**Background**

Display and backlight makers check luminance and colour at many points on each panel. Doing this by hand is slow, and the points are never quite the same twice. They need a floor-standing gantry positioning machine that carries a luminance meter, lens down, over a panel on three driven axes. A PC beside it runs the list of points.

**Goals**

- Reach every point of panels 190 to 360 mm wide and up to 550 mm long, 20 mm thick and 10 kg.
- Carry a meter of up to 5 kg.
- Hold the lens anywhere from 230 to 375 mm above a level panel.
- Move at 130 mm/s or more horizontally and 25 mm/s vertically.
- Return to a point within 0.1 mm. Keep the spot's position error below 0.15 mm in any 300 mm.
- Allow views up to 25° to either side about one axis, set by hand.
- Allow focusing by hand with the drives off.
- Let the meter come off for calibration and go back without realignment.

**Constraints**

- Meter: body 120 × 160 × 200 mm, with two M6 threads 50 mm apart in its back. The optical axis is 90 mm from that face and the lens reaches 80 mm below the body. It needs 24 V, 8 W and RS-232.
- PC: 5 V step and direction signals through a 25-pin D-sub.
- Space, including everything that moves: 1,500 mm wide, 1,700 mm deep, 1,500 mm high.
- Mass up to 250 kg. Two people must be able to roll the machine over a level floor.
- Supply: 230 V single phase, 400 W.
- Panels are loaded by hand, so the horizontal drives must be closed to fingers. A latching emergency stop is within reach. The head must stay up when power fails.
- Dry indoor test room.
- 30 machines a year, at a works cost of about €9,000 without meter and PC.

# The design

**Where the spot has to go**

The largest panel is 360 × 550 mm. I give the sample plate 430 × 617 mm and let the optical axis cover all of it. Between buffers, X travels 736 mm, Y 656 mm and Z 250 mm. Limit switches take 10 mm off each end of X and Y, and 7 mm off each end of Z.

One choice is whether the panel or the meter moves along Y. A moving table would be lighter than a moving gantry, and it would fit. But the panel is lit through its own cables and lies loose between low fences, so every start would tug at it. I keep the panel still and move the gantry. The table slides 373 mm by hand and is locked by two thumb screws, and it measures at its front stop.

The legs stand 850 mm apart, with the 700 mm wide table between them. The head hangs 359 mm in front of the front uprights. Each foot therefore runs forward, and its front guide block stands 210 mm ahead of that upright. The two blocks of a foot are 485 mm apart.

The beam is two 60 × 60 slotted profiles behind a 12 mm plate, milled down to 10 mm where the X unit lies. Take that plate alone, 220 mm high, with 190 N in the middle of 850 mm: 190 × 850³ / (48 × 69,000 × 8.9e6) = 0.004 mm. Vertical sag of the beam is no concern. Its twist may be, because the head hangs so far forward: that moves the spot along Y, and has still to be worked out.

The base matters more. A granite slab of 1,300 × 1,400 mm weighs 246 kg at only 50 mm thick, which is the whole mass allowance. A 15 mm aluminium plate weighs 74 kg, but it needs help. Four 40 × 40 runners and two cross members stiffen it from below. Six levelling feet carry it, so that the long sides are held at their middles as well as their corners. Halving a span cuts its sag under a point load to an eighth. The four castors are rated at 100 kg each, and all six feet screw up for rolling.

**Pushing a wide gantry from one side**

The table fills the middle, so the Y screw goes outside the right leg. Two screws, one per leg, would avoid racking, but they need a second motor, screw and bearing set, and they must stay in step. I check one. I estimate the moving mass at 75 kg with a 5 kg meter. At 0.5 m/s² that takes 38 N, about 0.47 m from the gantry's middle. 38 × 0.47 / 0.485 = 37 N on each block of a pair, which a size 15 block, rated at about 7.8 kN, carries easily. One screw is enough, and it serves the cost aim.

The unit and the gantry's own rails will never be quite parallel. An M6 rod joins them: it is stiff along Y and bends sideways. Its free length is about 75 mm, so it buckles at π² × 205,000 × 25.4 / 75² = 9 kN, against 700 N from the motor at most.

For 150 mm/s on the 16 mm ball screw, whirling sets the lead. The Y screw spans 1,116 mm between bearings, fixed at one end and supported at the other. With a 12.9 mm root, n = 15.1e7 × 12.9 / 1,116² = 1,564 rpm, where the factor already keeps to 80% of the whirling speed. The lead must then exceed 150 × 60 / 1,564 = 5.8 mm. I take 10 mm, which gives 900 rpm.

At that speed I expect 0.8 N m from a 57 mm frame stepper on 48 V, so thrust is 2π × 0.8 × 0.9 / 0.010 = 450 N. The need is about 100 N: 57 N to accelerate gantry, rotor and screw, and some 40 N for wipers and cable chain. With that margin I leave out servos and encoders, again for cost. Past a switch, the moving parts hold 1.3 J, and stopping them in 10 mm takes about 130 N.

X uses a shorter unit with the same carriage, bearing block, motor plate and ends. A pair of 7001 angular contact bearings locates each screw, and a 6000 floats at the far end. A cover closes the trough. The carriage reaches out through a 6 mm slot on each side, too narrow for a finger.

**A head that stays up and comes back to its aim**

The slide with a 5 kg meter is about 8.5 kg. I count 11 kg, or 108 N, to leave some reserve. A ball screw would run back under that load and need a brake. A Tr10 × 2 lead screw has a lead angle of 4°, so it holds as long as thread friction stays above 0.07. It wastes power, but a 42 mm stepper giving 0.26 N m still lifts 2π × 0.26 × 0.31 / 0.002 = 250 N. The motor hangs inside the square column and drives the screw by a toothed belt.

For focusing by hand, a handwheel sits above the screw. It stands still while the motor runs. Pushed down 5 mm against a spring, it takes a cross pin in the screw.

Angled views come in two ways. The sample plate tilts 30° each way on two stands, and the head swivels 30° each way. Tilting keeps the whole panel in reach, while swivelling moves the spot sideways and loses part of it. Disc springs press friction washers at the tilt pivots and give about 6 N m of drag. With the plate level, a 100 N panel lying 60 mm off centre already uses up all of that estimate, so the levers must be clamped before a panel is loaded. A narrow panel against an open fence lies 106 mm off and would tip the plate, so the rear stand's index plunger has no rest position, in which it could be left pulled, and drops in by itself at level. Two fences slide in to the panel's edges.

The swivel disc turns in a ring on a 110 mm spigot. Three cone-point screws bear on a chamfer in its groove and draw it onto the ring's face, so it can hardly nod. The meter keeps its own plate when it comes off. One dowel places that plate, a second in a slot only stops it turning, and two M5 screws from the front hold it.

**Thirty a year**

At this volume I want no casting patterns and no welding. Legs, beam and under-frame are bought slotted profile, sawn and drilled. The large plates are laser cut, with milled beds where rails and drive units lie. Most rails are pushed against a milled flank and need no indicator. Only the second rail in each ball screw unit has to be set parallel to the first.

The two unit troughs are the exception. Milled from solid, 128 × 66 mm over 2.41 m, they would start as 55 kg of aluminium per machine. An extrusion die for the trough and one for the cover make more sense. The control box is folded sheet. Rails, screws, bearings, motors, drives and supplies are bought.

An energy chain on the Y cover carries the X and Z cables. The meter's two leads hang from the beam's right end. A 48 V supply feeds the drives through a contactor, and a 24 V supply feeds the interface board, switches, fan, contactor coil and meter. One contact of the stop button drops the contactor and the other cuts the step signals.

The order of assembly is base and rails, Y unit, legs, beam, X unit, column, head, table, box and cables. Each ball screw goes in as a set with its carriage and bearing block, and the block is tightened only after it has lined up with the nut. Last, the two middle feet are set until the gantry rails lie straight.

**Against the brief**

- Panel sizes: met. The fences close from 402 to 168 mm, and the axis covers the whole plate between switches, with the table at its front stop.
- Panel of 10 kg: met. Even with all its weight at mid-span, the sample plate sees (100 × 605 / 4) / (430 × 5² / 6) = 8 MPa, and 6061-T6 yields at 240 MPa.
- Meter of 5 kg: met by calculation, 185 N of lift against 108 N with the friction ring below.
- Lens height: met, 202 to 438 mm above the bare plate and 182 to 418 mm above a 20 mm panel.
- Speeds: met by calculation, 150 and 30 mm/s against 130 and 25. At those speeds the motors give 450 N for the 100 N needed along Y, and 185 N for 108 N in Z with the friction ring below.
- Return within 0.1 mm: to be tested. There are no encoders, so a lost step goes unseen until homing.
- Spot error of 0.15 mm in 300 mm: to be tested. I count 0.05 mm for the screw and estimate up to 0.05 mm for bending. Rail straightness has no margin, so the first machine must be measured.
- Views at 25°: met, 30°. With a thin 360 mm panel tilted 25°, the lens heights common to all points shrink to 282 to 365 mm.
- Focusing by hand: met, 2 mm a turn. Z must be homed afterwards.
- Meter back without realignment: to be tested.
- Meter and PC connections: met. The meter takes 0.33 A of the 24 V supply's 2.2 A, and its RS-232 line shares the 25-pin D-sub with the 5 V signals.
- Space: to be shown with the guard. Without it the machine sweeps about 1,350 × 1,510 × 1,363 mm. That leaves 190 mm of depth, too little for a hinged door to swing. The gantry and its cables pass the base's rear edge, so that space must stay clear.
- Mass: about 220 kg before the guard, an estimate; to be weighed. Walls and roof around the swept space come to about 9.8 m²: 35 kg in solid 3 mm polycarbonate, 13 kg in 6 mm twin-wall sheet at 1.3 kg/m². Only the second leaves anything for a frame.
- Rolling: to be tested with two people. The castors are rated for 400 kg together. The middle feet must be reset after every move.
- 230 V, 400 W: to be tested. The supplies can give 400 W together, and at that output they would draw more from the mains. The load with all axes moving must be added up first, and the drive currents cut if it is too high.
- Horizontal drives closed to fingers: met, 6 mm slots.
- Emergency stop: missed. The latching button at the front right corner stands only 183 mm above the floor, out of easy reach for someone standing. There is also no certified safety relay and no guard around the moving gantry. That was my trade for cost and open loading, and it needs a risk assessment. But 700 N can crush someone: the gantry needs a closed guard with an interlocked sliding door, and the stop button a place on its front at standing hand height, both acting through such a relay. The reset button must move out beside it, because the guard would shut it in with the control box.
- Head staying up: missed. The thread holds while its friction stays above 0.07, and grease and vibration lower it. A friction ring on the screw must add 0.07 N m, twice the 108 × 0.002 / 2π = 0.034 N m with which the head would turn a frictionless thread. The motor then still lifts 2π × 0.19 × 0.31 / 0.002 = 185 N.
- Base vibration: I estimate its first mode at 19 to 25 Hz, not far above the screws' 15 Hz. It must be calculated for the whole machine on its six feet; if it lies too near, the runners must be deeper.
- Dry indoor room: met. Most aluminium is anodised or painted and the rest needs no coat in dry air, sheet steel is painted or plated, and bare guides and bearings need only their usual oil.
- €9,000: not costed. A full parts and labour costing, with guard and extrusion dies, is due before release. The single Y screw, open-loop steppers, shared unit parts and sawn profile serve it.

**Next**

The model that follows has neither of these yet, and both hold up its release:

1. Draw and cost guard, relay and both raised buttons, within the 30 kg and the space left.
2. Work out the friction ring: its lining, its spring force, and how the thread's grease is kept off it. Then cut the power with the thread freshly greased.

design.py (build123d, millimetres) builds the pieces and their assembly, and ends with product, the parts list, where each made piece names the folder of its shop programs. Its other words: bodies: what moves as one, the first standing still; joins: how the copies of a body hold; joints: a tree, each at 0 in the pose drawn; holds_by: the pair that keeps a setting, or hand, or load; stops: copies that meet at the end of a range; loops: pins that close a linkage; couples: gears, screws, belts and cables; springs: their two ends; cables: drawn only; order: each copy with the way it comes from, and how far; show: about six seconds of the product at work; carries: the load of its use; yearly: how many are made in a year; spec: the ratings, loads, sizes and flows of such a product; drives: what moves each axis; tools: tool points with their payload; unit: two parts of one bought reducer or screw. Part 1 of 5:

FILE: design.py
"""Gantry positioning machine: carries a luminance meter over a display panel on three driven axes."""

import math
from collections import Counter, defaultdict
from contextlib import contextmanager

from build123d import *


# ---------------------------------------------------------------- standard sizes
PITCH = {3: 0.5, 4: 0.7, 5: 0.8, 6: 1.0, 8: 1.25, 12: 1.75}
TAP_DRILL = {3: 2.5, 4: 3.3, 5: 4.2, 6: 5.0, 8: 6.8, 12: 10.2}
CLEARANCE = {3: 3.4, 4: 4.5, 5: 5.5, 6: 6.6, 8: 9.0, 12: 13.5}
COUNTERBORE = {3: 6.5, 4: 7.5, 5: 9.5, 6: 11.0, 8: 14.0}
COUNTERSINK = {3: 6.8, 4: 9.0, 5: 11.2, 6: 13.5}
CAP_HEAD = {3: 5.5, 4: 7.0, 5: 8.5, 6: 10.0, 8: 13.0}  # ISO 4762
BUTTON_HEAD = {3: 5.7, 4: 7.6, 6: 10.5, 8: 14.0}  # ISO 7380
KEY = {3: 2.5, 4: 3, 5: 4, 6: 5, 8: 6}
LEAD_IN = 0.5  # chamfer at bores and shaft ends
EDGE_BREAK, SHEET_BREAK = 0.3, 0.2  # on cut edges that a hand meets; sawn ends and thin sheet get it at the bench, before the coat
RAIL_W, RAIL_H, RAIL_PITCH, RAIL_GRIP = 15, 12.5, 60, 7.2  # low size 15 profile rail
BLOCK_W, BLOCK_L, BLOCK_H, BLOCK_HOLES = 34, 57, 24, 26  # its ball block
NEMA23, NEMA23_PILOT, NEMA23_HOLES, NEMA23_L = 56.4, 38.1, 47.14, 76
NEMA17, NEMA17_PILOT, NEMA17_HOLES, NEMA17_L = 42.3, 22, 31, 60
MOTOR_SHAFT_L = 24
GLAND_PITCH = 1.5  # M12 cable gland
WASHER = {3: (3.2, 7, 0.5), 8: (8.4, 16, 1.6)}  # ISO 7089
TOOTHED_WASHER_T = 0.5  # DIN 6798, M4
BUFFER_D, BUFFER_L = 16, 25  # rubber
BED_DEPTH, BED_SPARE, BED_CORNER = 2, 5, 9  # milled bed of a rail or unit, which is pushed against one flank and stands off the other
CABLE, THIN_CABLE, SWITCH_LEAD, WIRE, FINE_WIRE = 6, 4, 3, 2.5, 1.6
BUNDLE, BUNDLE_LANE = 15, 3.1  # four cables tied together
CLIP_EAR, CLIP_WALL, CLIP_EAR_T, TWIN_GAP = 17, 1.5, 3, 0.2  # cable clips
CLINCH_HOLE, STANDOFF_HOLE = 5.4, {3: 4.2, 4: 7.1}  # self-clinching M4 nut and standoffs

# ---------------------------------------------------------------- slotted profiles
BAR, BAR_CORES = 60, 15  # 60 x 60, two 8 slots a side, four cores
FRAME = 40  # 40 x 40, one 8 slot a side
SLOT_W, TUBE_CORNER = 8.2, 2
SLOT_LIP, CORE_D, CORE_TAP = 2.2, 6.8, 24
BAR_SLOT, FRAME_SLOT = 9, 13  # depth of their slots
KEY_WAY = 7  # lets the key through to a core screw, whose head lies in the far slot

# ---------------------------------------------------------------- base
BASE_W, BASE_D, BASE_T, BASE_Z = 1300, 1400, 15, 100
BED_Z = BASE_Z - BED_DEPTH
MID_X = -150  # centre line of gantry and table
LEG_SPAN = 850
LEG_XS = (MID_X - LEG_SPAN / 2, MID_X + LEG_SPAN / 2)
FRAME_L, FRAME_Y = 1220, 580
FRAME_Z = BASE_Z - BASE_T - FRAME / 2
RUNNER_L, RUNNER_XS = 2 * FRAME_Y - FRAME, (LEG_XS[0], MID_X, LEG_XS[1], 590)
CROSS_SCREWS = [(x, s * FRAME_Y) for s in (-1, 1) for x in (-510, -240, 150, 510)]
RUNNER_SCREWS = [(x, y) for x in RUNNER_XS for y in (-385, 35, 455)]
PAD_L, PAD_W, PAD_T, PAD_X, PAD_Y = 126, 96, 12, 585, 650
PAD_CASTER, PAD_FOOT, CASTER_HOLES = 25, -42, 46
PAD_SCREWS = [(-50, s * 36) for s in (-1, 1)]
CASTER_SCREWS = [(PAD_CASTER + u * CASTER_HOLES / 2, v * CASTER_HOLES / 2) for u in (-1, 1) for v in (-1, 1)]
CORNERS = [(u, v) for u in (-1, 1) for v in (-1, 1)]
MIDDLE_FEET = [(s * PAD_X + PAD_FOOT, 0) for s in (-1, 1)]  # halfway between the corner feet; they are screwed down until the gantry rails lie straight
CASTER_H, WHEEL_D, WHEEL_TRAIL = BASE_Z - BASE_T - PAD_T, 50, 20
REAR_BAR, REAR_BAR_WALL, REAR_BAR_L, REAR_BAR_Y, REAR_BAR_SCREWS = 30, 3, 750, 675, (-330, 0, 330)
GANTRY_RAIL_L, GANTRY_RAIL_Y = 1240, -555
TABLE_RAIL_L, TABLE_RAIL_Y, TABLE_RAIL_XS = 890, -575, (MID_X - 195, MID_X + 195)
RAIL_STOP, RAIL_STOP_HOLES, RAIL_STOP_GRIP, RAIL_BUFFER_Z = (36, 16, 24), 21, 16, 13
RAIL_STOP_YS = (TABLE_RAIL_Y - BUFFER_L - RAIL_STOP[1] / 2, TABLE_RAIL_Y + TABLE_RAIL_L + BUFFER_L + RAIL_STOP[1] / 2)
STOP_AT, STOP_BOX, STOP_BOX_H, STOP_HOLES = (580, -602), 76, 42, 58
STOP_INLET = (-STOP_BOX / 2, -18, 9)
STOP_CABLE_X, STOP_CABLE_YS = 465, (STOP_AT[1] + STOP_INLET[1], 45)  # it runs in from the stop box, back along the Y unit, and out to the control box
STOP_CLIP_XS, STOP_CLIP_YS = (492, 550), (-585, -230, -40)
UNDER_CLIP_YS = (-300, 0)  # for the Y cables under the base
BASE_GROMMET_HOLE, BASE_GLAND_HOLE = 15, 24

# ---------------------------------------------------------------- linear unit, used for Y and X
# In a unit x runs from the housing's motor end to its idle end, and z rises from its underside.
UNIT_W, UNIT_H, WALL_H = 128, 80, 66  # the slot between wall and cover is 6 wide, too narrow for a finger
FLOOR_T, WALL_T = 10, 8
FLOOR_RELIEF, RIB, UNDERSIDE_STOCK = (4, 1), (3, 1.5), 0.5  # the floor is milled between two grooves; it leaves a rib that the first rail is pushed against
COVER_W, COVER_T, COVER_LIP, COVER_HOLES = 114, 3, 8, 52
UNDER_COVER = UNIT_H - COVER_T
HOUSING_L = {"Y": 1290, "X": 1120}
CAP_T, END_T = 15, 25
PORTS = [(s * 60, z) for s in (-1, 1) for z in (8, 50)]
SCREW_Z, SCREW_D, SCREW_LEAD = 41, 16, 10  # the long lead keeps the screw under its whirling speed
GLAND_Y = 22
UNIT_RAIL_L, UNIT_RAIL_Y, UNIT_RAIL_X = 900, 37, {"Y": 292, "X": 207}
MOUNT_Y, MOUNT_XS = 15, {"Y": range(240, 1241, 250), "X": range(230, 1091, 215)}
INSIDE_W = UNIT_W - 2 * WALL_T - 1.2  # bearing block and motor plate are lined up with the nut before their screws are tightened
MOTOR_X, MOTOR_PLATE_T, MOTOR_PLATE_FOOT, HOLD_Y = 106, 12, 22, 46
COUPLING_D, COUPLING_HUB, COUPLING_GAP, COUPLING_CLAMP = 30, 11, 13, 9.5
BEARING_X, BEARING_BLOCK_T, BEARING_BLOCK_GRIP = 170, 24, 32
FIXED_BEARING, IDLE_BEARING = (12, 28, 8), (10, 26, 8)  # 7001 and 6000: bore, outside, width
RETAINER, RETAINER_T, RETAINER_HOLES, SHOULDER_BORE = 46, 4, 32, 23
BEARING_NIP = 0.2  # the outer rings stand proud of their seat, so that the retainer clamps them
PAIR_X = BEARING_X - BEARING_NIP
SPACER_L, LOCK_NUT_L, STUD_TAP = 6, 8, 11
BUFFER_AT, POST_D, POST_L = [(-30, 52), (30, 52)], 14, 125
CARRIAGE_L, CARRIAGE_BLOCKS, CARRIAGE_GRIP = 140, 80, 15
BELLY_W, BELLY_Z, BODY_W, NECK_Z, DECK_Z = 38, 20.5, 110, WALL_H + 1, UNIT_H - COVER_LIP - 1
GLIDE, GLIDE_Y, GLIDE_GRIP = (40, 12, 5.9), 22, 2.4  # they keep the cover off the carriage, and carry the chain on it
WING_W, WING_T, WING_Z, WING_HOLES = 144, 14, 86, (100, 130)
ROD_Z, ROD_L, ROD_SEAT = (NECK_Z + WING_Z) / 2, 125, 9  # the M6 rod in the end of one wing
NUT_D, NUT_L, NUT_FLANGE, NUT_FLANGE_T, NUT_FLATS, NUT_CIRCLE = 28, 47, 48, 10, 40, 38  # DIN 69051 ball nut
FLAG, FLAG_HOLES = (36, 14, 3), 24
SWITCH, SWITCH_GRIP, SWITCH_Y = (27, 10, 6), 3, 12  # inductive, 1.5 from the flag; beside the screw, where a driver reaches it
SWITCH_SPOT, SWITCH_PEG_X, SWITCH_PEG = 8.5, -8, (2.5, 2)  # from its screw: the sensing spot, away from the lead, and the peg that keeps it from turning
SWITCH_EARLY, Z_SWITCH_EARLY = 10, 7  # the flag's edge reaches the spot so far before the buffer
LEAD_H, LEAD_LANE = 2.4, 1.7  # where the switch leads lie in their clips
TERMINAL, TERMINAL_AT = (30, 14, 14), (72, 44)
Y_UNIT_AT, X_UNIT_AT = (385, -625, BED_Z), (518, -80, 830)
CARRIAGE_Y, COLUMN_X = 40, 12
CARRIAGE_X = {"Y": CARRIAGE_Y - Y_UNIT_AT[1], "X": X_UNIT_AT[0] - COLUMN_X}
REACH = {"Y": POST_L + BUFFER_L + CARRIAGE_L / 2, "X": BUFFER_L + CARRIAGE_L / 2}
STROKE = {a: (BEARING_X + BEARING_BLOCK_T + REACH[a], HOUSING_L[a] - REACH[a]) for a in "YX"}
SWITCH_XS = {a: [end + s * (FLAG[0] / 2 - SWITCH_EARLY) - SWITCH_SPOT for end, s in zip(STROKE[a], (-1, 1))] for a in "YX"}
Y_RANGE = [s - CARRIAGE_X["Y"] for s in STROKE["Y"]]
X_RANGE = [CARRIAGE_X["X"] - s for s in reversed(STROKE["X"])]

# ---------------------------------------------------------------- gantry
FOOT_W, FOOT_T, FOOT_Y, FOOT_BLOCK_YS = 70, 20, (-335, 320), (-250, 235)
FOOT_Z = BED_Z + BLOCK_H
LEG_Z = FOOT_Z + FOOT_T
FRONT_Y, REAR_Y, REAR_TOP = -40, 290, 986
TIE_L, TIE_ZS = REAR_Y - FRONT_Y - BAR, (500, 950)
BEAM_X, BEAM_L, BEAM_Z, BEAM_H = -615, 1170, 705, 260
BEAM_RAIL_ZS = (BEAM_Z + BAR / 2, BEAM_Z + BEAM_H - BAR / 2)
BEAM_END_T, BEAM_END_TAP = 8, 16
TOP_TIE_BORE, TOP_TIE_SINK = 17, BAR - SLOT_LIP  # the washers bear on the rail's rear wall, which lies flat on the tie
BEAM_PLATE_T, BEAM_PLATE_H = 12, 220
BEAM_SCREW_XS, BEAM_SCREW_ZS = range(-535, 516, 150), (BEAM_RAIL_ZS[0] + BAR_CORES, BEAM_RAIL_ZS[1] - BAR_CORES)
BRACE_L, TOE_T, TOE_END, TOE_HOLE, TOE_BLEND, CONNECTOR_GRIP = 190, 8, 120, 105, 40, 22
TOE_Y = FRONT_Y - BAR / 2 - BRACE_L / math.sqrt(2) - TOE_HOLE
LINK_Y, LINK_W, LINK_L, LINK_HOLES, LINK_GRIP = 170, 44, 90, 60, 30
LINK_EAR, LINK_EAR_T = (12, 18), 20  # the rod pushes the gantry by this ear, and bends to any error between the unit and the gantry's rails
DIAGONAL = [(-BAR_CORES, -BAR_CORES), (BAR_CORES, BAR_CORES)]

# ---------------------------------------------------------------- energy chain
CHAIN_PITCH, CHAIN_W, CHAIN_H, CHAIN_X, CHAIN_Y = 50, 56, 24, 408, -20
CHAIN_LOWER, CHAIN_BEND, CHAIN_UPPER = 8, 4, 14  # links in each stretch
CHAIN_ROLLING = range(4, 15)  # the links that pass through the bend within the stroke
CHAIN_SEAT, CHAIN_END_HOLES = CHAIN_H / 2 + 0.5, [(34, -14), (34, 14)]
BRACKET_T, BRACKET_H, BRACKET_Y = 4, 55, (262, 332)


def chain_headings(y):
    """Each link's heading in the y-z plane with the gantry at y: the bend rolls half as far as the gantry."""
    bend_end = CHAIN_LOWER + CHAIN_BEND - y / 2 / CHAIN_PITCH
    return [180 * min(max((bend_end - k - 0.5) / CHAIN_BEND, 0), 1) for k in range(CHAIN_LOWER + CHAIN_BEND + CHAIN_UPPER)]


CHAIN_PINS = [Vector(CHAIN_X, CHAIN_Y, Y_UNIT_AT[2] + UNIT_H + CHAIN_SEAT)]
for heading in chain_headings(0):
    CHAIN_PINS.append(CHAIN_PINS[-1] + Vector(0, CHAIN_PITCH, 0).rotate(Axis.X, heading))
BRACKET_AT = (LEG_XS[1] + BAR / 2, 0, CHAIN_PINS[-1].Z - CHAIN_SEAT - BRACKET_T)
BRACKET_L, BRACKET_HOLE_Z = CHAIN_X + CHAIN_W / 2 - BRACKET_AT[0], 40

# ---------------------------------------------------------------- Z axis and head
SADDLE_W, SADDLE_H, SADDLE_T, SADDLE_GROOVE = 130, 150, 14, 2
SADDLE_HOLES = [(u * 18, v * 50) for u in (-1, 1) for v in (-1, 0, 1)]
COLUMN, COLUMN_WALL, COLUMN_Z, COLUMN_L, COLUMN_PORTS = 60, 8, 652, 570, 50
COLUMN_Y = X_UNIT_AT[1] - WING_Z - SADDLE_T + SADDLE_GROOVE - COLUMN / 2
COLUMN_TOP = COLUMN_Z + COLUMN_L
COLUMN_LIP, COLUMN_FOOT_T, DRIVE_PLATE_T, DRIVE_REACH, DRIVE_NOSE = 20, 8, 14, 72, 44
Z_DECK = COLUMN_TOP + DRIVE_PLATE_T
Z_RAIL_L, Z_RAIL_Z = 560, 657
Z_BED_DEPTH = 1
Z_RAIL_Y = Z_BED_DEPTH - COLUMN / 2
BELT_CENTRES, PULLEY_D, PULLEY_L, PULLEY_TEETH, BELT_W = 55, 12.2, 16, (1, 8), 6  # 20 teeth of 2 pitch, belt of 150
Z_MOTOR_SINK, Z_MOTOR_ROOM, Z_MOTOR_PLAY = 6, 44, 1.5  # the motor shifts in its holes to tension the belt
Z_SHAFT_D, Z_SHAFT_FLAT = 5, 2  # motor shaft and end of the lead screw, each with a flat for its pulley's set screw
BELT_COVER_H, BELT_COVER_SCREWS = 27, [(u * 14, v * COLUMN_PORTS / 2) for u, v in CORNERS]
BELT_COVER_T, BELT_ROOM, BELT_ROOM_X = 6, (90, 41), -23.5
Z_BEARING, Z_RETAINER, Z_RETAINER_HOLES, Z_SPACER_L = (6, 17, 6), (24, 35, 2), 27, 2.5  # a pair of 706
Z_LOCK_NUT_L, Z_LOCK_PITCH, PULLEY_Z = 5, 0.75, Z_DECK + 8  # M6 x 0.75; the pulley stands on the end of that thread
LEAD_X, LEAD_D, LEAD_PITCH, LEAD_END_Z = COLUMN_X - BELT_CENTRES, 10, 2, 705
LEAD_SHOULDER = Z_DECK + BEARING_NIP - 2 * Z_BEARING[2]
LEAD_NUT_D, LEAD_NUT_FLANGE, LEAD_NUT_HOLES = 18, (34, 5), 26
NUT_BRACKET, NUT_BRACKET_Z, NUT_BRACKET_HOLES, Z_FLAG_Y = (29, 20, 30), 1000, (8, 22), -22
COLLAR_Z, COLLAR_L = 755, 10  # keeps the nut on the screw until it is fitted; the slide stops short of it
Z_RANGE = [-215, 35]
Z_BUFFER, Z_BUFFER_POST, Z_BUFFER_AT = 10, 40, (13, -42)  # a rubber buffer on a post at each end leaves room for a finger between slide and column lips
Z_BLOCK_ZS = [end + s * (Z_BUFFER_POST + Z_BUFFER + BLOCK_L / 2) - stroke for end, s, stroke in zip((COLUMN_Z, COLUMN_TOP), (1, -1), Z_RANGE)]
Z_SWITCH_Y = -16
Z_SWITCH_ZS = [NUT_BRACKET_Z + NUT_BRACKET[2] / 2 + end + s * (FLAG[1] / 2 - Z_SWITCH_EARLY) + SWITCH_SPOT for end, s in zip(Z_RANGE, (-1, 1))]
Z_TERMINAL_Z, Z_LEAD_Y, Z_LIMIT_CLIP_Y, Z_CABLE_Z, Z_CLIP_Y, Z_CLIP_Z = 1110, -4, 16, 1080, -10, 1024
# The handwheel rides on a post of its own and stands still while the motor runs; pushed down, its slot takes a pin in the lead screw
WHEEL_Z, HANDWHEEL_D, HANDWHEEL_T, HUB_D, HUB_L, HANDLE_R, HANDLE_ANGLE = 1276, 90, 12, 28, 25, 35, -35
WHEEL_BORE, WHEEL_WEB, WHEEL_HOLE, WHEEL_SLOT, WHEEL_PUSH, HANDWHEEL_EDGE = 16, 6, 5.5, (12, 3), 5, 3
WHEEL_POST_Z, WHEEL_POST_L, WHEEL_POST_BORE, WHEEL_POST_PLAY = Z_DECK + BELT_COVER_H, 31, 11, 0.08
WHEEL_POST_FLANGE, WHEEL_POST_SPIGOT, WHEEL_POST_HOLES = (34, 3), (18, 2), 25
HUB_SCREW_Z, WHEEL_DOG, WHEEL_DOG_TIP, WHEEL_GROOVE_D = 10, (4, 6), (2.5, 1.25), 13.5  # a dog screw in the post's groove ends the wheel's travel both ways
WEB_Z = WHEEL_Z + HUB_L + HANDWHEEL_T - WHEEL_WEB
WHEEL_SPRING = {"wire": 1, "outer": 15, "active_coils": 3.5, "free_length": 20, "fitted_length": WEB_Z - WHEEL_POST_Z - WHEEL_POST_L}  # 7 N lifts the wheel's 2.6
DRIVE_PIN, DRIVE_PIN_SEAT, DRIVE_PIN_Z, LEAD_TOP = (2, 10), 1.98, WEB_Z - 3.5, WEB_Z - 0.5
HEAD_X, Z_PLATE, Z_PLATE_Z = -20, (120, 240, 12), 917
Z_PLATE_Y = COLUMN_Y + Z_RAIL_Y - BLOCK_H
SWIVEL_Z, SWIVEL_D, SWIVEL_BORE, RING_T, DISC_T, SWIVEL_RANGE = 1062, 150, 110, 14, 12, 30
SWIVEL_PLAY, GROOVE_W, GROOVE_DEPTH, SWIVEL_PIN_R, RING_RELIEF = 0.1, 4.5, 3, 38, 2
PIN_D, PIN_L, PIN_SEAT, PIN_SLIP = 6, 16, 5.98, 6.02  # ISO 2338 stop pins and dowels: pressed in, and a slip fit
RING_SCREW_R, RING_SCREW_ANGLES, RING_CONE_ANGLES = 65, (60, 120, 240, 300), (90, 210, 330)
GROOVE_CHAMFER, CONE_SETBACK = 1.5, 1  # three cone screws stand behind the middle of the groove, bear on its chamfer and draw the disc onto the ring
CONE_PLAY = 0.03  # they are greased, run in with the disc home and its lock just closed, and eased until it turns
TICK_STEP, TICK_L, TICK_W, TICK_DEPTH = 5, 6, 1, 0.3  # the swivel's scale
TICK_R, INDEX_R = 70, 81
HEAD_PLATE, HEAD_PLATE_Z, HEAD_EARS = (100, 190, 10), 888, 154  # the plate stays on the meter when that comes off
DISC_SCREWS, DISC_DOWELS = [(-68, 0), (68, 0)], [(-40, -20), (40, -20)]  # the screws go in from the front, beside the meter
DOWEL_SLOT_L = 10  # the first dowel places the head plate; the second lies in a slot that points at the first, and only keeps the plate from turning
METER, METER_Z, METER_HOLES, LENS_Y, LENS_L = (120, 160, 200), 880, (45, 95), 90, 80
METER_Y = Z_PLATE_Y - Z_PLATE[2] - RING_T - DISC_T - HEAD_PLATE[2]
PLUG_AT, EYEPIECE_AT = (METER[0] / 2, -22, 140), (-8, -135)

# ---------------------------------------------------------------- table and pedestal
TABLE_W, TABLE_T, TABLE_Y, TABLE_Z = 700, 10, (-650, 10), 150
TABLE_BLOCK_YS = (TABLE_RAIL_Y + BLOCK_L / 2, TABLE_RAIL_Y + BLOCK_L / 2 + 460)
TABLE_TRAVEL = TABLE_RAIL_Y + TABLE_RAIL_L - TABLE_BLOCK_YS[1] - BLOCK_L / 2
RISER_L, RISER_T, RISER_SCREW_YS, KNOB_YS = 520, TABLE_Z - TABLE_T - BED_Z - BLOCK_H, (-505, -370, -135), (-475, -325)  # one lock always bears between the rail's holes
RISER_Y, RISER_TIES = sum(TABLE_BLOCK_YS) / 2, [(-13, -190), (13, -190)]
STAND_W, STAND_H, STAND_T, STAND_FOOT, STAND_HOLES = 110, 230, 20, (170, 45), 146
STAND_YS = (TABLE_Y[0] + STAND_T, TABLE_Y[1] - STAND_T)
PEDESTAL_BOLTS = [(u, v + BAR * (k + 0.5)) for k in (0, 1) for u, v in DIAGONAL]
PIVOT_H, TILT_PIN_R, TILT_RANGE = 205, 40, 30
LOCK_R, LOCK_ANGLE = 59, -50  # the clamp levers, from the pivot
T_NUT, LOCK_SLOT = (15, 9.7, 6), (11.2, 39)  # DIN 508 nut: flange, neck, height of each; its slot: width and degrees each way
BUSH_BORE, BUSH_D, BUSH_L, BUSH_FLANGE, CRADLE_GAP = 10.06, 14, 12, (18, 1.2), WASHER[8][2]
FRICTION_WASHER, SHIM = (18.2, 50, CRADLE_GAP), (10.1, 16, 1)  # 500 N on each washer holds 3 N m, so the tilt stays when its levers are slack
DISC_SPRING, DISC_SPRING_H, DISC_SPRINGS = (10.2, 20, 0.8), 1.1, 4  # DIN 2093, in series; each is 1.35 high when free
SCALE_ANGLE, SCALE_R, INDEX_NOTCH = 215, 70, 1.5  # the tilt's scale is read at a notch in the stand's edge
PLUNGER_R, PLUNGER_HOLE, PLUNGER_STROKE = 50, 6.1, 6  # an index plunger in the rear stand finds the level; it is drawn pulled, and springs in when let go
SECTOR_W, SECTOR_R, SECTOR_T, SECTOR_TOP, SECTOR_HOLES = 200, 74, 12, 30, (-80, 0, 80)
SAMPLE_W, SAMPLE_L, SAMPLE_T = 430, STAND_YS[1] - STAND_YS[0] - 2 * CRADLE_GAP, 5
SAMPLE_Y, SAMPLE_Z = sum(STAND_YS) / 2, TABLE_Z + PIVOT_H + SECTOR_TOP
FENCE, FENCE_XS, FENCE_HOLES = (12, 480, 5), (90, 207), 440  # two low fences slide in to the sample's edges and keep it when tilted
LEVER_ANGLE, LEVER_LS = 114, (58, 135)

# ---------------------------------------------------------------- control box
# In the box x runs from front to rear, y rises, and z runs from its left wall to its lid.
BOX_AT, BOX_H = (518, 90, BASE_Z), 425
BOX_D, BOX_W, BOX_T, LID_LAP = 400, 128, 1.5, 20
BOX_TAB, BOX_TAB_Z = 24, 8  # front and rear wall fold in over the bottom, and are screwed down with it
BOX_NUTS = [(x, z) for x in (11, BOX_D - 11) for z in (22, 116)]
LID_PLAY, LID_EARTH_AT = 0.3, (200, 25)
BOX_INLETS = [(60, 45), (100, 45)]  # in the bottom, for the Y cables
LID_SCREWS = [(y, BOX_W - 10) for y in (45, 330)]
CHAIN_GLANDS = [(x, 106) for x in (45, 70, 95, 120)]  # their cables pass above the Y carriage
STOP_GLAND, METER_GLANDS, RESET_AT, PC_PORT, PC_HOLES = (20, 85), [(385, 75), (385, 100)], (110, 90), (190, 90), 47.04
METER_CLIP_AT = (370, 11)  # holds the meter's cables just left of the box, so that they swing beside it
RESET_HOLE = 16.2  # push button of 16
PC_CUTOUT, PC_POST_HOLE, PC_FLANGE, PC_SHELL = (41.6, 11.4), 3.1, (53, 12.5, 1), (38.4, 7.9, 6)  # 25-pin D-sub, mounted from the front
JACK_THREAD, JACK_POST, JACK_STUD, JACK_NUT = (2.845, 0.635), (4.75, 5.8), 7, 2.4  # its posts: 4-40 UNC
MAINS_AT, MAINS_CUTOUT, MAINS_HOLES = (60, 55), (48, 28), 40  # IEC C14 module
EARTH_ATS = [(330, 50), (270, 30)]  # the mains earth has a stud of its own
FAN_AT, FAN, FAN_T, FAN_HOLES = (350, 78), 60, 25, 50
VENTS, VENT = [(x, y) for x in range(60, 341, 20) for y in (70, 130)], (5, 45)
PANEL_AT, PANEL, PANEL_Z = (200, 267), (370, 295, 3), 8
PANEL_HOLES = [(PANEL_AT[0] + u * 177, PANEL_AT[1] + v * 140) for u, v in CORNERS]
PANEL_TOP = PANEL_Z + PANEL[2]
MOTOR_SUPPLY_AT, MOTOR_SUPPLY, MOTOR_SUPPLY_HOLES = (258, 340), (215, 115, 30), [(u * 75, v * 25) for u, v in CORNERS]
LOGIC_SUPPLY_AT, LOGIC_SUPPLY, LOGIC_SUPPLY_HOLES = (82, 350), (99, 82, 30), [(-27.5, 0), (27.5, 0)]
DRIVE_ATS, DRIVE, DRIVE_HOLES = [(x, 195) for x in (255, 300, 345)], (34, 104, 76), [(0, -56), (0, 56)]
CONTACTOR_AT, CONTACTOR, CONTACTOR_HOLES = (202, 200), (45, 58, 57), [(-17, -34), (17, 34)]
BOARD_AT, BOARD, BOARD_STANDOFF = (100, 205), (140, 100, 1.6), 10
BOARD_HOLES = [(u * 64, v * 44) for u, v in CORNERS]
BOARD_PLUGS = {  # middle of each header on the board
    "supply": (-46, 41), "fan": (-30, 41), "meter": (-12, 41), "contactor": (46, 41), "reset": (10, 41), "stop": (26, 41),
    "Y limits": (-40, -41), "X limits": (-10, -41), "Z limits": (20, -41),
    "Y drive": (62, -22), "X drive": (62, 0), "Z drive": (62, 22), "PC": (-60, 0), "serial": (-42, 16),
}

UP, DOWN, RIGHT, LEFT, BACK, FRONT = (0, 0, 1), (0, 0, -1), (1, 0, 0), (-1, 0, 0), (0, 1, 0), (0, -1, 0)
ON_TOP, BELOW = (Align.CENTER, Align.CENTER, Align.MIN), (Align.CENTER, Align.CENTER, Align.MAX)


def on(x, y, z, way=UP, across=None):
    """A place whose z axis points along way, and its x axis along across."""
    return Location(Plane((x, y, z), x_dir=across or (BACK if way[0] else RIGHT), z_dir=way))


def polar(r, angle):
    return r * math.cos(math.radians(angle)), r * math.sin(math.radians(angle))


def square(size, x=0, y=0):
    return [(x + u * size / 2, y + v * size / 2) for u, v in CORNERS]


def mirrored(half):
    """A closed outline from its right half."""
    return [*half, *[(-x, y) for x, y in reversed(half) if x]]


def rail_holes(length):
    count = int((length - RAIL_W) // RAIL_PITCH)
    return [(length - count * RAIL_PITCH) / 2 + k * RAIL_PITCH for k in range(count + 1)]


# ---------------------------------------------------------------- features
def spots(points, z, way=UP):
    """Places at these x, y on the face at z."""
    return [on(x, y, z, way) for x, y in points]


def holes(places, d, depth):
    with Locations(*places):
        Cylinder(d / 2, depth, align=BELOW, mode=Mode.SUBTRACT)


def blind_threads(places, m, depth):
    holes(places, m, depth)
    holes(places, TAP_DRILL[m], depth + 3 * PITCH[m])


def counterbores(places, m, through, grip):
    holes(places, CLEARANCE[m], through)
    holes(places, COUNTERBORE[m], through - grip)


def mouths(places, d, chamfer=LEAD_IN):
    with Locations(*places):
        Cone(d / 2, d / 2 + chamfer, chamfer, align=BELOW, mode=Mode.SUBTRACT)


def countersinks(places, m, through):
    holes(places, CLEARANCE[m], through)
    mouths(places, CLEARANCE[m], (COUNTERSINK[m] - CLEARANCE[m]) / 2)


def switch_seats(places, through):
    holes(places, 3, through)
    holes([place * Pos(SWITCH_PEG_X, 0) for place in places], SWITCH_PEG[0] + 0.1, SWITCH_PEG[1] + 1)


def outline(points):
    with BuildSketch() as sketch:
        Polygon(*points, align=None)
    face = sketch.sketch.face()
    return face if face.normal_at().Z > 0 else -face


def break_ends(part, axis):
    """Breaks the edges of the two cut ends that face along that axis."""
    faces = part.faces().filter_by(axis).group_by(axis)
    chamfer([edge for face in faces[0] + faces[-1] for edge in face.edges()], EDGE_BREAK)


def cut_edges(part, t):
    """Where the cuts through a sheet of that thickness meet its two sides; round holes stay sharp for what is clinched or clamped in them."""
    sides = [face for face in part.faces() if 2 * face.area > t * face.outer_wire().length]
    rims = Counter(edge for face in sides for edge in face.edges())
    return [edge for edge, count in rims.items() if count == 1 and not edge.is_closed]


def turned(profile):
    """Adds the body of revolution of these (radius, z) about z."""
    revolve(Plane.XZ * outline(profile), Axis.Z)


def section_along_x(points, x, length, mode=Mode.ADD):
    extrude(Plane.YZ.offset(x) * outline(points), length, mode=mode)


def arc_slot(radius, middle, width, half):
    with BuildSketch() as sketch:
        SlotArc(Edge.make_circle(radius, start_angle=middle - half, end_angle=middle + half), width)
    return sketch.sketch


def stop_slot(radius, middle, swing):
    """The arc in which a stop pin swings so far each way."""
    return arc_slot(radius, middle, PIN_D + 0.4, swing - math.degrees(0.2 / radius))


# ================================================================ made pieces: profiles
def bar_section():
    slot = mirrored([(SLOT_W / 2, 1), (SLOT_W / 2, -SLOT_LIP), (8.25, -SLOT_LIP), (8.25, -5), (4.2, -BAR_SLOT)])
    arm = mirrored([(4.5, 27.7), (4.5, 24), (8.8, 19.8), (8.8, 11.5), (11.5, 8.8), (11.5, 0)])
    with BuildSketch() as sketch:
        RectangleRounded(BAR, BAR, TUBE_CORNER)
        with PolarLocations(0, 4):
            Polygon(*arm, align=None, mode=Mode.SUBTRACT)
            with Locations((-BAR_CORES, BAR / 2), (BAR_CORES, BAR / 2)):
                Polygon(*slot, align=None, mode=Mode.SUBTRACT)
        with Locations(*square(2 * BAR_CORES)):
            Circle(CORE_D / 2, mode=Mode.SUBTRACT)
    return sketch.sketch


def frame_section():
    slot = mirrored([(SLOT_W / 2, 1), (SLOT_W / 2, -SLOT_LIP), (10, -SLOT_LIP), (10, -6.5), (4, -FRAME_SLOT)])
    with BuildSketch() as sketch:
        RectangleRounded(FRAME, FRAME, TUBE_CORNER)
        with PolarLocations(0, 4):
            with Locations((0, FRAME / 2)):
                Polygon(*slot, align=None, mode=Mode.SUBTRACT)
        with Locations(*square(30)):
            Rectangle(5.6, 5.6, mode=Mode.SUBTRACT)
        Circle(CORE_D / 2, mode=Mode.SUBTRACT)
    return sketch.sketch


def tube_section(size, thickness):
    with BuildSketch() as sketch:
        RectangleRounded(size, size, TUBE_CORNER)
        Rectangle(size - 2 * thickness, size - 2 * thickness, mode=Mode.SUBTRACT)
    return sketch.sketch


def core_ends(length, both=True):
    return spots(square(2 * BAR_CORES), 0, DOWN) + (spots(square(2 * BAR_CORES), length) if both else [])


def tie_bolts(z, way):
    """Where the key enters an upright for the screws of a tie at height z."""
    return [on(u, way[1] * BAR / 2, z - LEG_Z + v, way) for u, v in DIAGONAL]


FRONT_UPRIGHT_BOLTS = tie_bolts(TIE_ZS[0], FRONT)
REAR_UPRIGHT_BOLTS = tie_bolts(TIE_ZS[0], BACK) + tie_bolts(TIE_ZS[1], BACK)
LOWER_RAIL_BOLTS = [on(u, BAR / 2, x - BEAM_X + v, BACK) for x in LEG_XS for u, v in DIAGONAL]
UPPER_RAIL_BOLTS = [on(-BAR / 2, 0, x - BEAM_X + s * BAR_CORES, LEFT) for x in LEG_XS for s in (-1, 1)]
CROSS_MEMBER_BOLTS = [on(-FRAME / 2, 0, FRAME_L / 2 + x, LEFT) for x in RUNNER_XS]
CROSS_MEMBER_WAYS = [on(-FRAME / 2, 0, FRAME_L / 2 + Y_UNIT_AT[0] + s * GLAND_Y, LEFT) for s in (-1, 1)]
CABLE_WAY = 10


def make_frame_cross_member():
    with BuildPart() as part:
        extrude(frame_section(), FRAME_L)
        holes(CROSS_MEMBER_BOLTS, KEY_WAY, FRAME)
        holes(CROSS_MEMBER_WAYS, CABLE_WAY, FRAME)
    return part.part


def make_frame_runner():
    with BuildPart() as part:
        extrude(frame_section(), RUNNER_L)
        holes([on(0, 0, 0, DOWN), on(0, 0, RUNNER_L)], 8, CORE_TAP)
    return part.part


def make_front_upright():
    with BuildPart() as part:
        extrude(bar_section(), BEAM_Z - LEG_Z)
        holes(core_ends(BEAM_Z - LEG_Z), 8, CORE_TAP)
        holes(FRONT_UPRIGHT_BOLTS, KEY_WAY, BAR)
    return part.part


def make_rear_upright():
    with BuildPart() as part:
        extrude(bar_section(), REAR_TOP - LEG_Z)
        holes(core_ends(REAR_TOP - LEG_Z, both=False), 8, CORE_TAP)
        holes(REAR_UPRIGHT_BOLTS, KEY_WAY, BAR)
    return part.part


def tapped_bar(length):
    with BuildPart() as part:
        extrude(bar_section(), length)
        holes(core_ends(length), 8, CORE_TAP)
    return part.part


def make_tie():
    return tapped_bar(TIE_L)


def make_brace():
    return tapped_bar(BRACE_L)


def make_pedestal_bar():
    return tapped_bar(STAND_YS[1] - STAND_YS[0])


def make_lower_beam_rail():
    with BuildPart() as part:
        extrude(bar_section(), BEAM_L)
        holes(core_ends(BEAM_L), 8, BEAM_END_TAP)
        holes(LOWER_RAIL_BOLTS, KEY_WAY, BAR)
    return part.part


def make_upper_beam_rail():
    with BuildPart() as part:
        extrude(bar_section(), BEAM_L)
        holes(core_ends(BEAM_L), 8, BEAM_END_TAP)
        holes(UPPER_RAIL_BOLTS, CLEARANCE[8], BAR)
        holes(UPPER_RAIL_BOLTS, TOP_TIE_BORE, TOP_TIE_SINK)  # behind the beam plate
    return part.part


def make_rear_bar():
    with BuildPart() as part:
        extrude(Plane.YZ * tube_section(REAR_BAR, REAR_BAR_WALL), REAR_BAR_L / 2, both=True)
        break_ends(part, Axis.X)
        counterbores([on(x, 0, REAR_BAR / 2) for x in REAR_BAR_SCREWS], 6, REAR_BAR, REAR_BAR_WALL)  # the heads bear on the lower wall
    return part.part


# ================================================================ made pieces: base
GANTRY_RAIL_SCREWS = [(x, GANTRY_RAIL_Y + s) for x in LEG_XS for s in rail_holes(GANTRY_RAIL_L)]
TABLE_RAIL_SCREWS = [(x, TABLE_RAIL_Y + s) for x in TABLE_RAIL_XS for s in rail_holes(TABLE_RAIL_L)]
RAIL_STOP_SCREWS = [(x + s * RAIL_STOP_HOLES / 2, y) for x in TABLE_RAIL_XS for y in RAIL_STOP_YS for s in (-1, 1)]
STOP_CLIP_SCREWS = [(STOP_CABLE_X + CLIP_EAR, y) for y in STOP_CLIP_YS]
STOP_CROSS_CLIP_SCREWS = [(x, y - CLIP_EAR) for x, y in zip(STOP_CLIP_XS, STOP_CABLE_YS)]
BOX_SCREWS = [(BOX_AT[0] + z, BOX_AT[1] + x) for x, z in BOX_NUTS]
Y_CABLE_HOLES = [(Y_UNIT_AT[0] + s * GLAND_Y, -684) for s in (1, -1)]
UNDER_CLIP_SCREWS = [(x + CLIP_EAR, y) for x, _ in Y_CABLE_HOLES for y in UNDER_CLIP_YS]
BOX_CABLE_HOLES = [(BOX_AT[0] + z, BOX_AT[1] + x) for x, z in BOX_INLETS]
BEDS = {  # middle, front end, width and length of what lies in each
    "left gantry rail": (LEG_XS[0], GANTRY_RAIL_Y, RAIL_W, GANTRY_RAIL_L),
    "left table rail": (TABLE_RAIL_XS[0], TABLE_RAIL_Y, RAIL_W, TABLE_RAIL_L),
    "right table rail": (TABLE_RAIL_XS[1], TABLE_RAIL_Y, RAIL_W, TABLE_RAIL_L),
    "right gantry rail": (LEG_XS[1], GANTRY_RAIL_Y, RAIL_W, GANTRY_RAIL_L),
    "Y unit": (Y_UNIT_AT[0], Y_UNIT_AT[1] - CAP_T, UNIT_W, BASE_D / 2 - Y_UNIT_AT[1] + CAP_T),
}


def bed(x, y, width, length):
    """Outline of a bed in the base plate; its right flank is the datum."""
    with BuildSketch(Plane.XY.offset(BASE_T)) as sketch:
        with Locations((x - BED_SPARE / 2, y + length / 2)):
            RectangleRounded(width + BED_SPARE, length + 2 * BED_CORNER, BED_CORNER)
    return sketch.sketch


def at_corners(points):
    """These points of a caster pad, at all four corners of the base; each has its foot to the left."""
    return [(u * PAD_X + x, v * PAD_Y + y) for u, v in CORNERS for x, y in points]


def frame_screws(top):
    """Their heads are flush with the plate's top, or with the bed of the rail that covers them."""
    return [on(x, y, top - BED_DEPTH if x in LEG_XS else top) for x, y in CROSS_SCREWS + RUNNER_SCREWS]


def make_base_plate():
    with BuildPart() as part:
        with BuildSketch():
            RectangleRounded(BASE_W, BASE_D, 5)
        extrude(amount=BASE_T)
        for sizes in BEDS.values():
            extrude(bed(*sizes), -BED_DEPTH, mode=Mode.SUBTRACT)
        clip_screws = STOP_CLIP_SCREWS + STOP_CROSS_CLIP_SCREWS + UNDER_CLIP_SCREWS
        holes(spots(GANTRY_RAIL_SCREWS + TABLE_RAIL_SCREWS + clip_screws + square(STOP_HOLES, *STOP_AT), BASE_T), 4, BASE_T)
        holes(spots(RAIL_STOP_SCREWS, BASE_T), 5, BASE_T)
        unit_screws = [(Y_UNIT_AT[0] + s * MOUNT_Y, Y_UNIT_AT[1] + x) for x in MOUNT_XS["Y"] for s in (-1, 1)]
        bar_screws = [(MID_X + x, REAR_BAR_Y) for x in REAR_BAR_SCREWS]
        holes(spots(unit_screws + bar_screws + at_corners(PAD_SCREWS + CASTER_SCREWS), BASE_T), 6, BASE_T)
        countersinks(frame_screws(BASE_T), 6, BASE_T)
        holes(spots(BOX_SCREWS, BASE_T), CLEARANCE[5], BASE_T)
        holes(spots(at_corners([(PAD_FOOT, 0)]), BASE_T), CLEARANCE[12], BASE_T)  # the feet screw up into these for rolling
        holes(spots(MIDDLE_FEET, BASE_T), 12, BASE_T)
        holes(spots(Y_CABLE_HOLES, BASE_T), BASE_GROMMET_HOLE, BASE_T)
        holes(spots(BOX_CABLE_HOLES, BASE_T), BASE_GLAND_HOLE, BASE_T)
    return part.part


def make_caster_pad():
    with BuildPart() as part:
        with BuildSketch():
            RectangleRounded(PAD_L, PAD_W, 5)
        extrude(amount=PAD_T)
        holes(spots(PAD_SCREWS + CASTER_SCREWS, PAD_T), CLEARANCE[6], PAD_T)
        holes([on(PAD_FOOT, 0, PAD_T)], 12, PAD_T)
    return part.part


RAIL_BUFFER = on(0, RAIL_STOP[1] / 2, RAIL_BUFFER_Z, BACK)


def make_rail_stop():
    with BuildPart() as part:
        with BuildSketch():
            RectangleRounded(*RAIL_STOP[:2], 2)
        extrude(amount=RAIL_STOP[2])
        counterbores([on(s * RAIL_STOP_HOLES / 2, 0, RAIL_STOP[2]) for s in (-1, 1)], 5, RAIL_STOP[2], RAIL_STOP_GRIP)
        holes([RAIL_BUFFER], 5, RAIL_STOP[1])
    return part.part


# ================================================================ made pieces: linear units
FLOOR_W, RIB_Y = UNIT_W - 2 * (WALL_T + FLOOR_RELIEF[0]), RAIL_W / 2 - UNIT_RAIL_Y


def housing_section(below=0, above=0):
    """As extruded, it has so much stock below and above its floor."""
    half, inside = UNIT_W / 2, UNIT_W / 2 - WALL_T
    groove = [(half, 16), (half - 3, 19), (half - 3, 39), (half, 42)]
    floor = [(inside, FLOOR_T - FLOOR_RELIEF[1]), (FLOOR_W / 2, FLOOR_T - FLOOR_RELIEF[1]), (FLOOR_W / 2, FLOOR_T + above)]
    return outline(mirrored([(half - 1 - below, -below), (half, 1), *groove, (half, WALL_H - 1), (half - 1, WALL_H), (inside, WALL_H), *floor]))


def cover_section():
    half = COVER_W / 2
    return outline(mirrored([(half - COVER_T, UNDER_COVER), (half - COVER_T, UNIT_H - COVER_LIP), (half, UNIT_H - COVER_LIP), (half, UNIT_H - 1.5), (half - 1.5, UNIT_H)]))


def unit_rail_screws(axis):
    return [(UNIT_RAIL_X[axis] + x, s * UNIT_RAIL_Y) for s in (-1, 1) for x in rail_holes(UNIT_RAIL_L)]


def mount_screws(axis):
    return [(x, s * MOUNT_Y) for x in MOUNT_XS[axis] for s in (-1, 1)]


def cover_screws(axis):
    return [(x, s * COVER_HOLES / 2) for x in (-CAP_T / 2, BEARING_X + BEARING_BLOCK_T / 2, HOUSING_L[axis] + END_T / 2) for s in (-1, 1)]


MOTOR_PLATE_SCREWS = [(MOTOR_X + MOTOR_PLATE_T / 2, s * HOLD_Y) for s in (-1, 1)]
BEARING_BLOCK_SCREWS = [(BEARING_X + BEARING_BLOCK_T / 2, s * HOLD_Y) for s in (-1, 1)]
CHAIN_COVER_SCREWS = [(CHAIN_Y - Y_UNIT_AT[1] + u, Y_UNIT_AT[0] - CHAIN_X + v) for u, v in CHAIN_END_HOLES]

def housing(axis):
    length = HOUSING_L[axis]
    with BuildPart() as part:
        extrude(Plane.YZ * housing_section(), length)
        with Locations((UNIT_RAIL_X[axis], RIB_Y, FLOOR_T)):
            Box(length - UNIT_RAIL_X[axis], *RIB, align=Align.MIN)
        holes(spots(unit_rail_screws(axis), FLOOR_T), 4, FLOOR_T)
        holes(spots(MOTOR_PLATE_SCREWS + BEARING_BLOCK_SCREWS, FLOOR_T), 5, FLOOR_T)
        holes([on(*TERMINAL_AT, FLOOR_T)], 3, FLOOR_T)
        switch_seats([on(x, SWITCH_Y, FLOOR_T) for x in SWITCH_XS[axis]], FLOOR_T)
        holes(spots(mount_screws(axis), FLOOR_T), CLEARANCE[6], FLOOR_T)
        blind_threads([on(x, y, z, way) for x, way in ((0, LEFT), (length, RIGHT)) for y, z in PORTS], 4, 12)
    return part.part


def make_y_housing():
    return housing("Y")


def make_x_housing():
    return housing("X")


def cover(axis):
    with BuildPart() as part:
        extrude(Plane.YZ.offset(-CAP_T) * cover_section(), CAP_T + HOUSING_L[axis] + END_T)
        break_ends(part, Axis.X)
        countersinks(spots(cover_screws(axis), UNIT_H), 3, COVER_T)
        if axis == "Y":
            holes(spots(CHAIN_COVER_SCREWS, UNIT_H), CLINCH_HOLE, COVER_T)
    return part.part


def make_y_cover():
    return cover("Y")


def make_x_cover():
    return cover("X")


def end_outline():
    """Cap and end block: as wide as the housing below, and inside the cover's lips above."""
    top = COVER_W / 2 - COVER_T - 0.5
    with BuildSketch() as sketch:
        Polygon(*mirrored([(UNIT_W / 2, 0), (UNIT_W / 2, WALL_H), (top, WALL_H + 2), (top, UNDER_COVER)]), align=None)
        fillet([v for v in sketch.vertices() if v.Y == WALL_H + 2], 6.5)
    return sketch.sketch


def cover_threads(z):
    blind_threads([on(s * COVER_HOLES / 2, UNDER_COVER, z, BACK) for s in (-1, 1)], 3, 8)


def make_end_cap():
    with BuildPart() as part:
        extrude(end_outline(), CAP_T)
        holes(spots(PORTS, CAP_T), CLEARANCE[4], CAP_T)
        holes([on(s * GLAND_Y, SCREW_Z, CAP_T) for s in (-1, 1)], 12, CAP_T)  # M12 x 1.5
        cover_threads(CAP_T / 2)
    return part.part


def make_end_block():
    with BuildPart() as part:
        extrude(end_outline(), END_T)
        holes(spots(PORTS, END_T), CLEARANCE[4], END_T)
        seat = [on(0, SCREW_Z, END_T)]
        holes(seat, IDLE_BEARING[1], IDLE_BEARING[2] + 2)  # the outer ring floats
        holes(seat, 21, IDLE_BEARING[2] + 7)
        mouths(seat, IDLE_BEARING[1])
        blind_threads(spots(BUFFER_AT, END_T), 5, STUD_TAP)
        cover_threads(END_T / 2)
    return part.part


CABLE_ARCH = 7  # radius of the ways for the switch leads
BEARING_BLOCK_KNEE = 61  # above this it narrows to clear the cover's lips


def make_bearing_block():
    with BuildPart() as part:
        with BuildSketch():
            Polygon(*mirrored([(INSIDE_W / 2, FLOOR_T), (INSIDE_W / 2, BEARING_BLOCK_KNEE), (COVER_W / 2 - COVER_T - 1.5, UNDER_COVER)]), align=None)
            with Locations((0, FLOOR_T)):
                Circle(CABLE_ARCH, mode=Mode.SUBTRACT)
        extrude(amount=BEARING_BLOCK_T)
        seat = [on(0, SCREW_Z, 0, DOWN)]
        holes(seat, FIXED_BEARING[1], 2 * FIXED_BEARING[2] - BEARING_NIP)
        holes(seat, SHOULDER_BORE, BEARING_BLOCK_T)
        mouths(seat, FIXED_BEARING[1])
        blind_threads(spots(square(RETAINER_HOLES, y=SCREW_Z), 0, DOWN), 4, 10)
        blind_threads(spots(BUFFER_AT, BEARING_BLOCK_T), 5, STUD_TAP)
        counterbores([on(s * HOLD_Y, UNDER_COVER, BEARING_BLOCK_T / 2, BACK) for s in (-1, 1)], 5, UNDER_COVER - FLOOR_T, BEARING_BLOCK_GRIP)
        cover_threads(BEARING_BLOCK_T / 2)
    return part.part


MOTOR_PLATE_W, MOTOR_PLATE_TOP, LEAD_NOTCH_Y = 66, 74, 34


def make_motor_plate():
    shoulder = FLOOR_T + MOTOR_PLATE_FOOT
    with BuildPart() as part:
        with BuildSketch() as sketch:
            Polygon(*mirrored([(INSIDE_W / 2, FLOOR_T), (INSIDE_W / 2, shoulder), (MOTOR_PLATE_W / 2, shoulder), (MOTOR_PLATE_W / 2, MOTOR_PLATE_TOP)]), align=None)
            fillet([v for v in sketch.vertices() if abs(v.X) == MOTOR_PLATE_W / 2], 7)
            with Locations((LEAD_NOTCH_Y, FLOOR_T)):
                Circle(CABLE_ARCH, mode=Mode.SUBTRACT)
        extrude(amount=MOTOR_PLATE_T)
        pilot = [on(0, SCREW_Z, 0, DOWN)]
        holes(pilot, NEMA23_PILOT, MOTOR_PLATE_T)  # NEMA 23 face
        mouths(pilot, NEMA23_PILOT)
        holes(spots(square(NEMA23_HOLES, y=SCREW_Z), 0, DOWN), 4, MOTOR_PLATE_T)
        holes([on(s * HOLD_Y, shoulder, MOTOR_PLATE_T / 2, BACK) for s in (-1, 1)], CLEARANCE[5], MOTOR_PLATE_FOOT)
    return part.part


def make_bearing_retainer():
    with BuildPart() as part:
        with BuildSketch():
            RectangleRounded(RETAINER, RETAINER, 5)
        extrude(amount=RETAINER_T)
        holes([on(0, 0, RETAINER_T)], SHOULDER_BORE, RETAINER_T)
        holes(spots(square(RETAINER_HOLES), RETAINER_T), CLEARANCE[4], RETAINER_T)
    return part.part


SPACER_PLAY, SPACER_D, Z_SPACER_D = 0.1, 16, 9.5


def spacer(shaft, outside, length):
    with BuildPart() as part:
        Cylinder(outside / 2, length, align=ON_TOP)
        holes([on(0, 0, length)], shaft + SPACER_PLAY, length)
    return part.part


def make_bearing_spacer():
    return spacer(FIXED_BEARING[0], SPACER_D, SPACER_L)


def make_z_spacer():
    return spacer(Z_BEARING[0], Z_SPACER_D, Z_SPACER_L)


POST_STUD, POST_RELIEF = 9, (3.8, 2)  # M5 stud and its thread relief
TOMMY_HOLE, TOMMY_D = on(POST_D / 2, 0, POST_L / 2, RIGHT), 4.2  # for the bar that tightens it


def make_buffer_post():
    r, neck = POST_D / 2, POST_RELIEF[0] / 2
    stud = [(0, -POST_STUD), (2.5 - LEAD_IN, -POST_STUD), (2.5, LEAD_IN - POST_STUD), (2.5, -POST_RELIEF[1]), (neck, -POST_RELIEF[1]), (neck, 0)]
    with BuildPart() as part:
        turned([*stud, (r - LEAD_IN, 0), (r, LEAD_IN), (r, POST_L - LEAD_IN), (r - LEAD_IN, POST_L), (0, POST_L)])
        blind_threads([on(0, 0, POST_L)], 5, STUD_TAP)
        holes([TOMMY_HOLE], TOMMY_D, POST_D)
    return part.part


CARRIAGE_BLOCK_ATS = [(u * CARRIAGE_BLOCKS / 2, v * UNIT_RAIL_Y) for u, v in CORNERS]
CARRIAGE_SCREWS = [p for at in CARRIAGE_BLOCK_ATS for p in square(BLOCK_HOLES, *at)]
WING_SCREWS = [(u * WING_HOLES[0] / 2, v * WING_HOLES[1] / 2) for u, v in CORNERS]
WING_DOWELS = [(0, s * WING_HOLES[1] / 2) for s in (-1, 1)]
NUT_SCREWS = [polar(NUT_CIRCLE / 2, 45 + 90 * k) for k in range(4)]
FLAG_SCREWS = [(-FLAG_HOLES / 2, 0), (FLAG_HOLES / 2, 0)]
GLIDE_SCREWS = [(x, s * GLIDE_Y) for s in (-1, 1) for x, _ in FLAG_SCREWS]
SEAT_Z = FLOOR_T + BLOCK_H
ROD_AT = on(CARRIAGE_L / 2, WING_HOLES[1] / 2, ROD_Z, RIGHT)


def make_carriage():
    wing = WING_W / 2
    half = [(BELLY_W / 2, BELLY_Z), (BELLY_W / 2, SEAT_Z), (BODY_W / 2, SEAT_Z), (BODY_W / 2, NECK_Z), (wing, NECK_Z), (wing, WING_Z), (wing - WING_T, WING_Z), (wing - WING_T, DECK_Z)]
    with BuildPart() as part:
        section_along_x(mirrored(half), -CARRIAGE_L / 2, CARRIAGE_L)
        seat = [on(-CARRIAGE_L / 2, 0, SCREW_Z, LEFT)]
        holes(seat, NUT_D, NUT_L + 2)
        holes(seat, 20, CARRIAGE_L)
        mouths(seat, NUT_D)
        blind_threads([on(-CARRIAGE_L / 2, y, SCREW_Z + z, LEFT) for y, z in NUT_SCREWS], 5, 12)
        counterbores(spots(CARRIAGE_SCREWS, DECK_Z), 4, DECK_Z - SEAT_Z, CARRIAGE_GRIP)
        holes(spots(WING_SCREWS, WING_Z), 6, WING_Z - NECK_Z)
        blind_threads([ROD_AT], 6, ROD_SEAT + 2)
        holes(spots(WING_DOWELS, WING_Z), PIN_SEAT, WING_Z - NECK_Z)
        blind_threads([on(x, SWITCH_Y, BELLY_Z, DOWN) for x, _ in FLAG_SCREWS] + spots(GLIDE_SCREWS, DECK_Z), 3, 7)
    return part.part


def make_glide():
    with BuildPart() as part:
        with BuildSketch():
            RectangleRounded(*GLIDE[:2], 3)
        extrude(amount=GLIDE[2])
        counterbores(spots(FLAG_SCREWS, GLIDE[2]), 3, GLIDE[2], GLIDE_GRIP)
    return part.part


def make_flag():
    with BuildPart() as part:
        with BuildSketch():
            RectangleRounded(*FLAG[:2], 2)
        extrude(amount=FLAG[2])
        countersinks(spots(FLAG_SCREWS, FLAG[2]), 3, FLAG[2])
    return part.part


# ================================================================ made pieces: gantry
FOOT_BLOCK_SCREWS = [p for y in FOOT_BLOCK_YS for p in square(BLOCK_HOLES, y=y)]
FOOT_BOLTS = [p for y in (FRONT_Y, REAR_Y) for p in square(2 * BAR_CORES, y=y)]
FOOT_GRIP, FOOT_BOLT_GRIP = 15, 11
LINK_BOLTS = [(0, s * LINK_HOLES / 2) for s in (-1, 1)]


def make_foot():
    with BuildPart() as part:
        with BuildSketch():
            with Locations((0, sum(FOOT_Y) / 2)):
                RectangleRounded(FOOT_W, FOOT_Y[1] - FOOT_Y[0], 3)
        extrude(amount=FOOT_T)
        counterbores(spots(FOOT_BLOCK_SCREWS, FOOT_T), 4, FOOT_T, FOOT_GRIP)
        counterbores(spots(FOOT_BOLTS, 0, DOWN), 8, FOOT_T, FOOT_BOLT_GRIP)
        holes([on(s * BAR_CORES, TOE_Y, FOOT_T) for s in (-1, 1)], 6, FOOT_T)
        holes([on(x, LINK_Y + y, FOOT_T) for x, y in LINK_BOLTS], 8, FOOT_T)
    return part.part


TOE = on(0, 0, 0, (1, 0, -1), (1, 0, 1))  # the connector's long face: x runs along it, z into the piece
TOE_SCREWS = [TOE * Pos(TOE_HOLE, s * BAR_CORES, TOE_T) for s in (-1, 1)]
CONNECTOR_BOLTS = [on(BAR / 2 + BAR_CORES, s * BAR_CORES, CONNECTOR_GRIP) for s in (-1, 1)]


def connector_section():
    tip, knee = TOE_END / math.sqrt(2), BAR - TOE_T * math.sqrt(2)
    step = TOE_T / math.sqrt(2)
    with BuildSketch() as sketch:
        Polygon((2, 0), (BAR, 0), (BAR, knee), (tip + step, tip - step), (tip, tip), (2, 2), align=None)
        fillet([v for v in sketch.vertices() if v.X == BAR and v.Y > 0], TOE_BLEND)
    return sketch.sketch
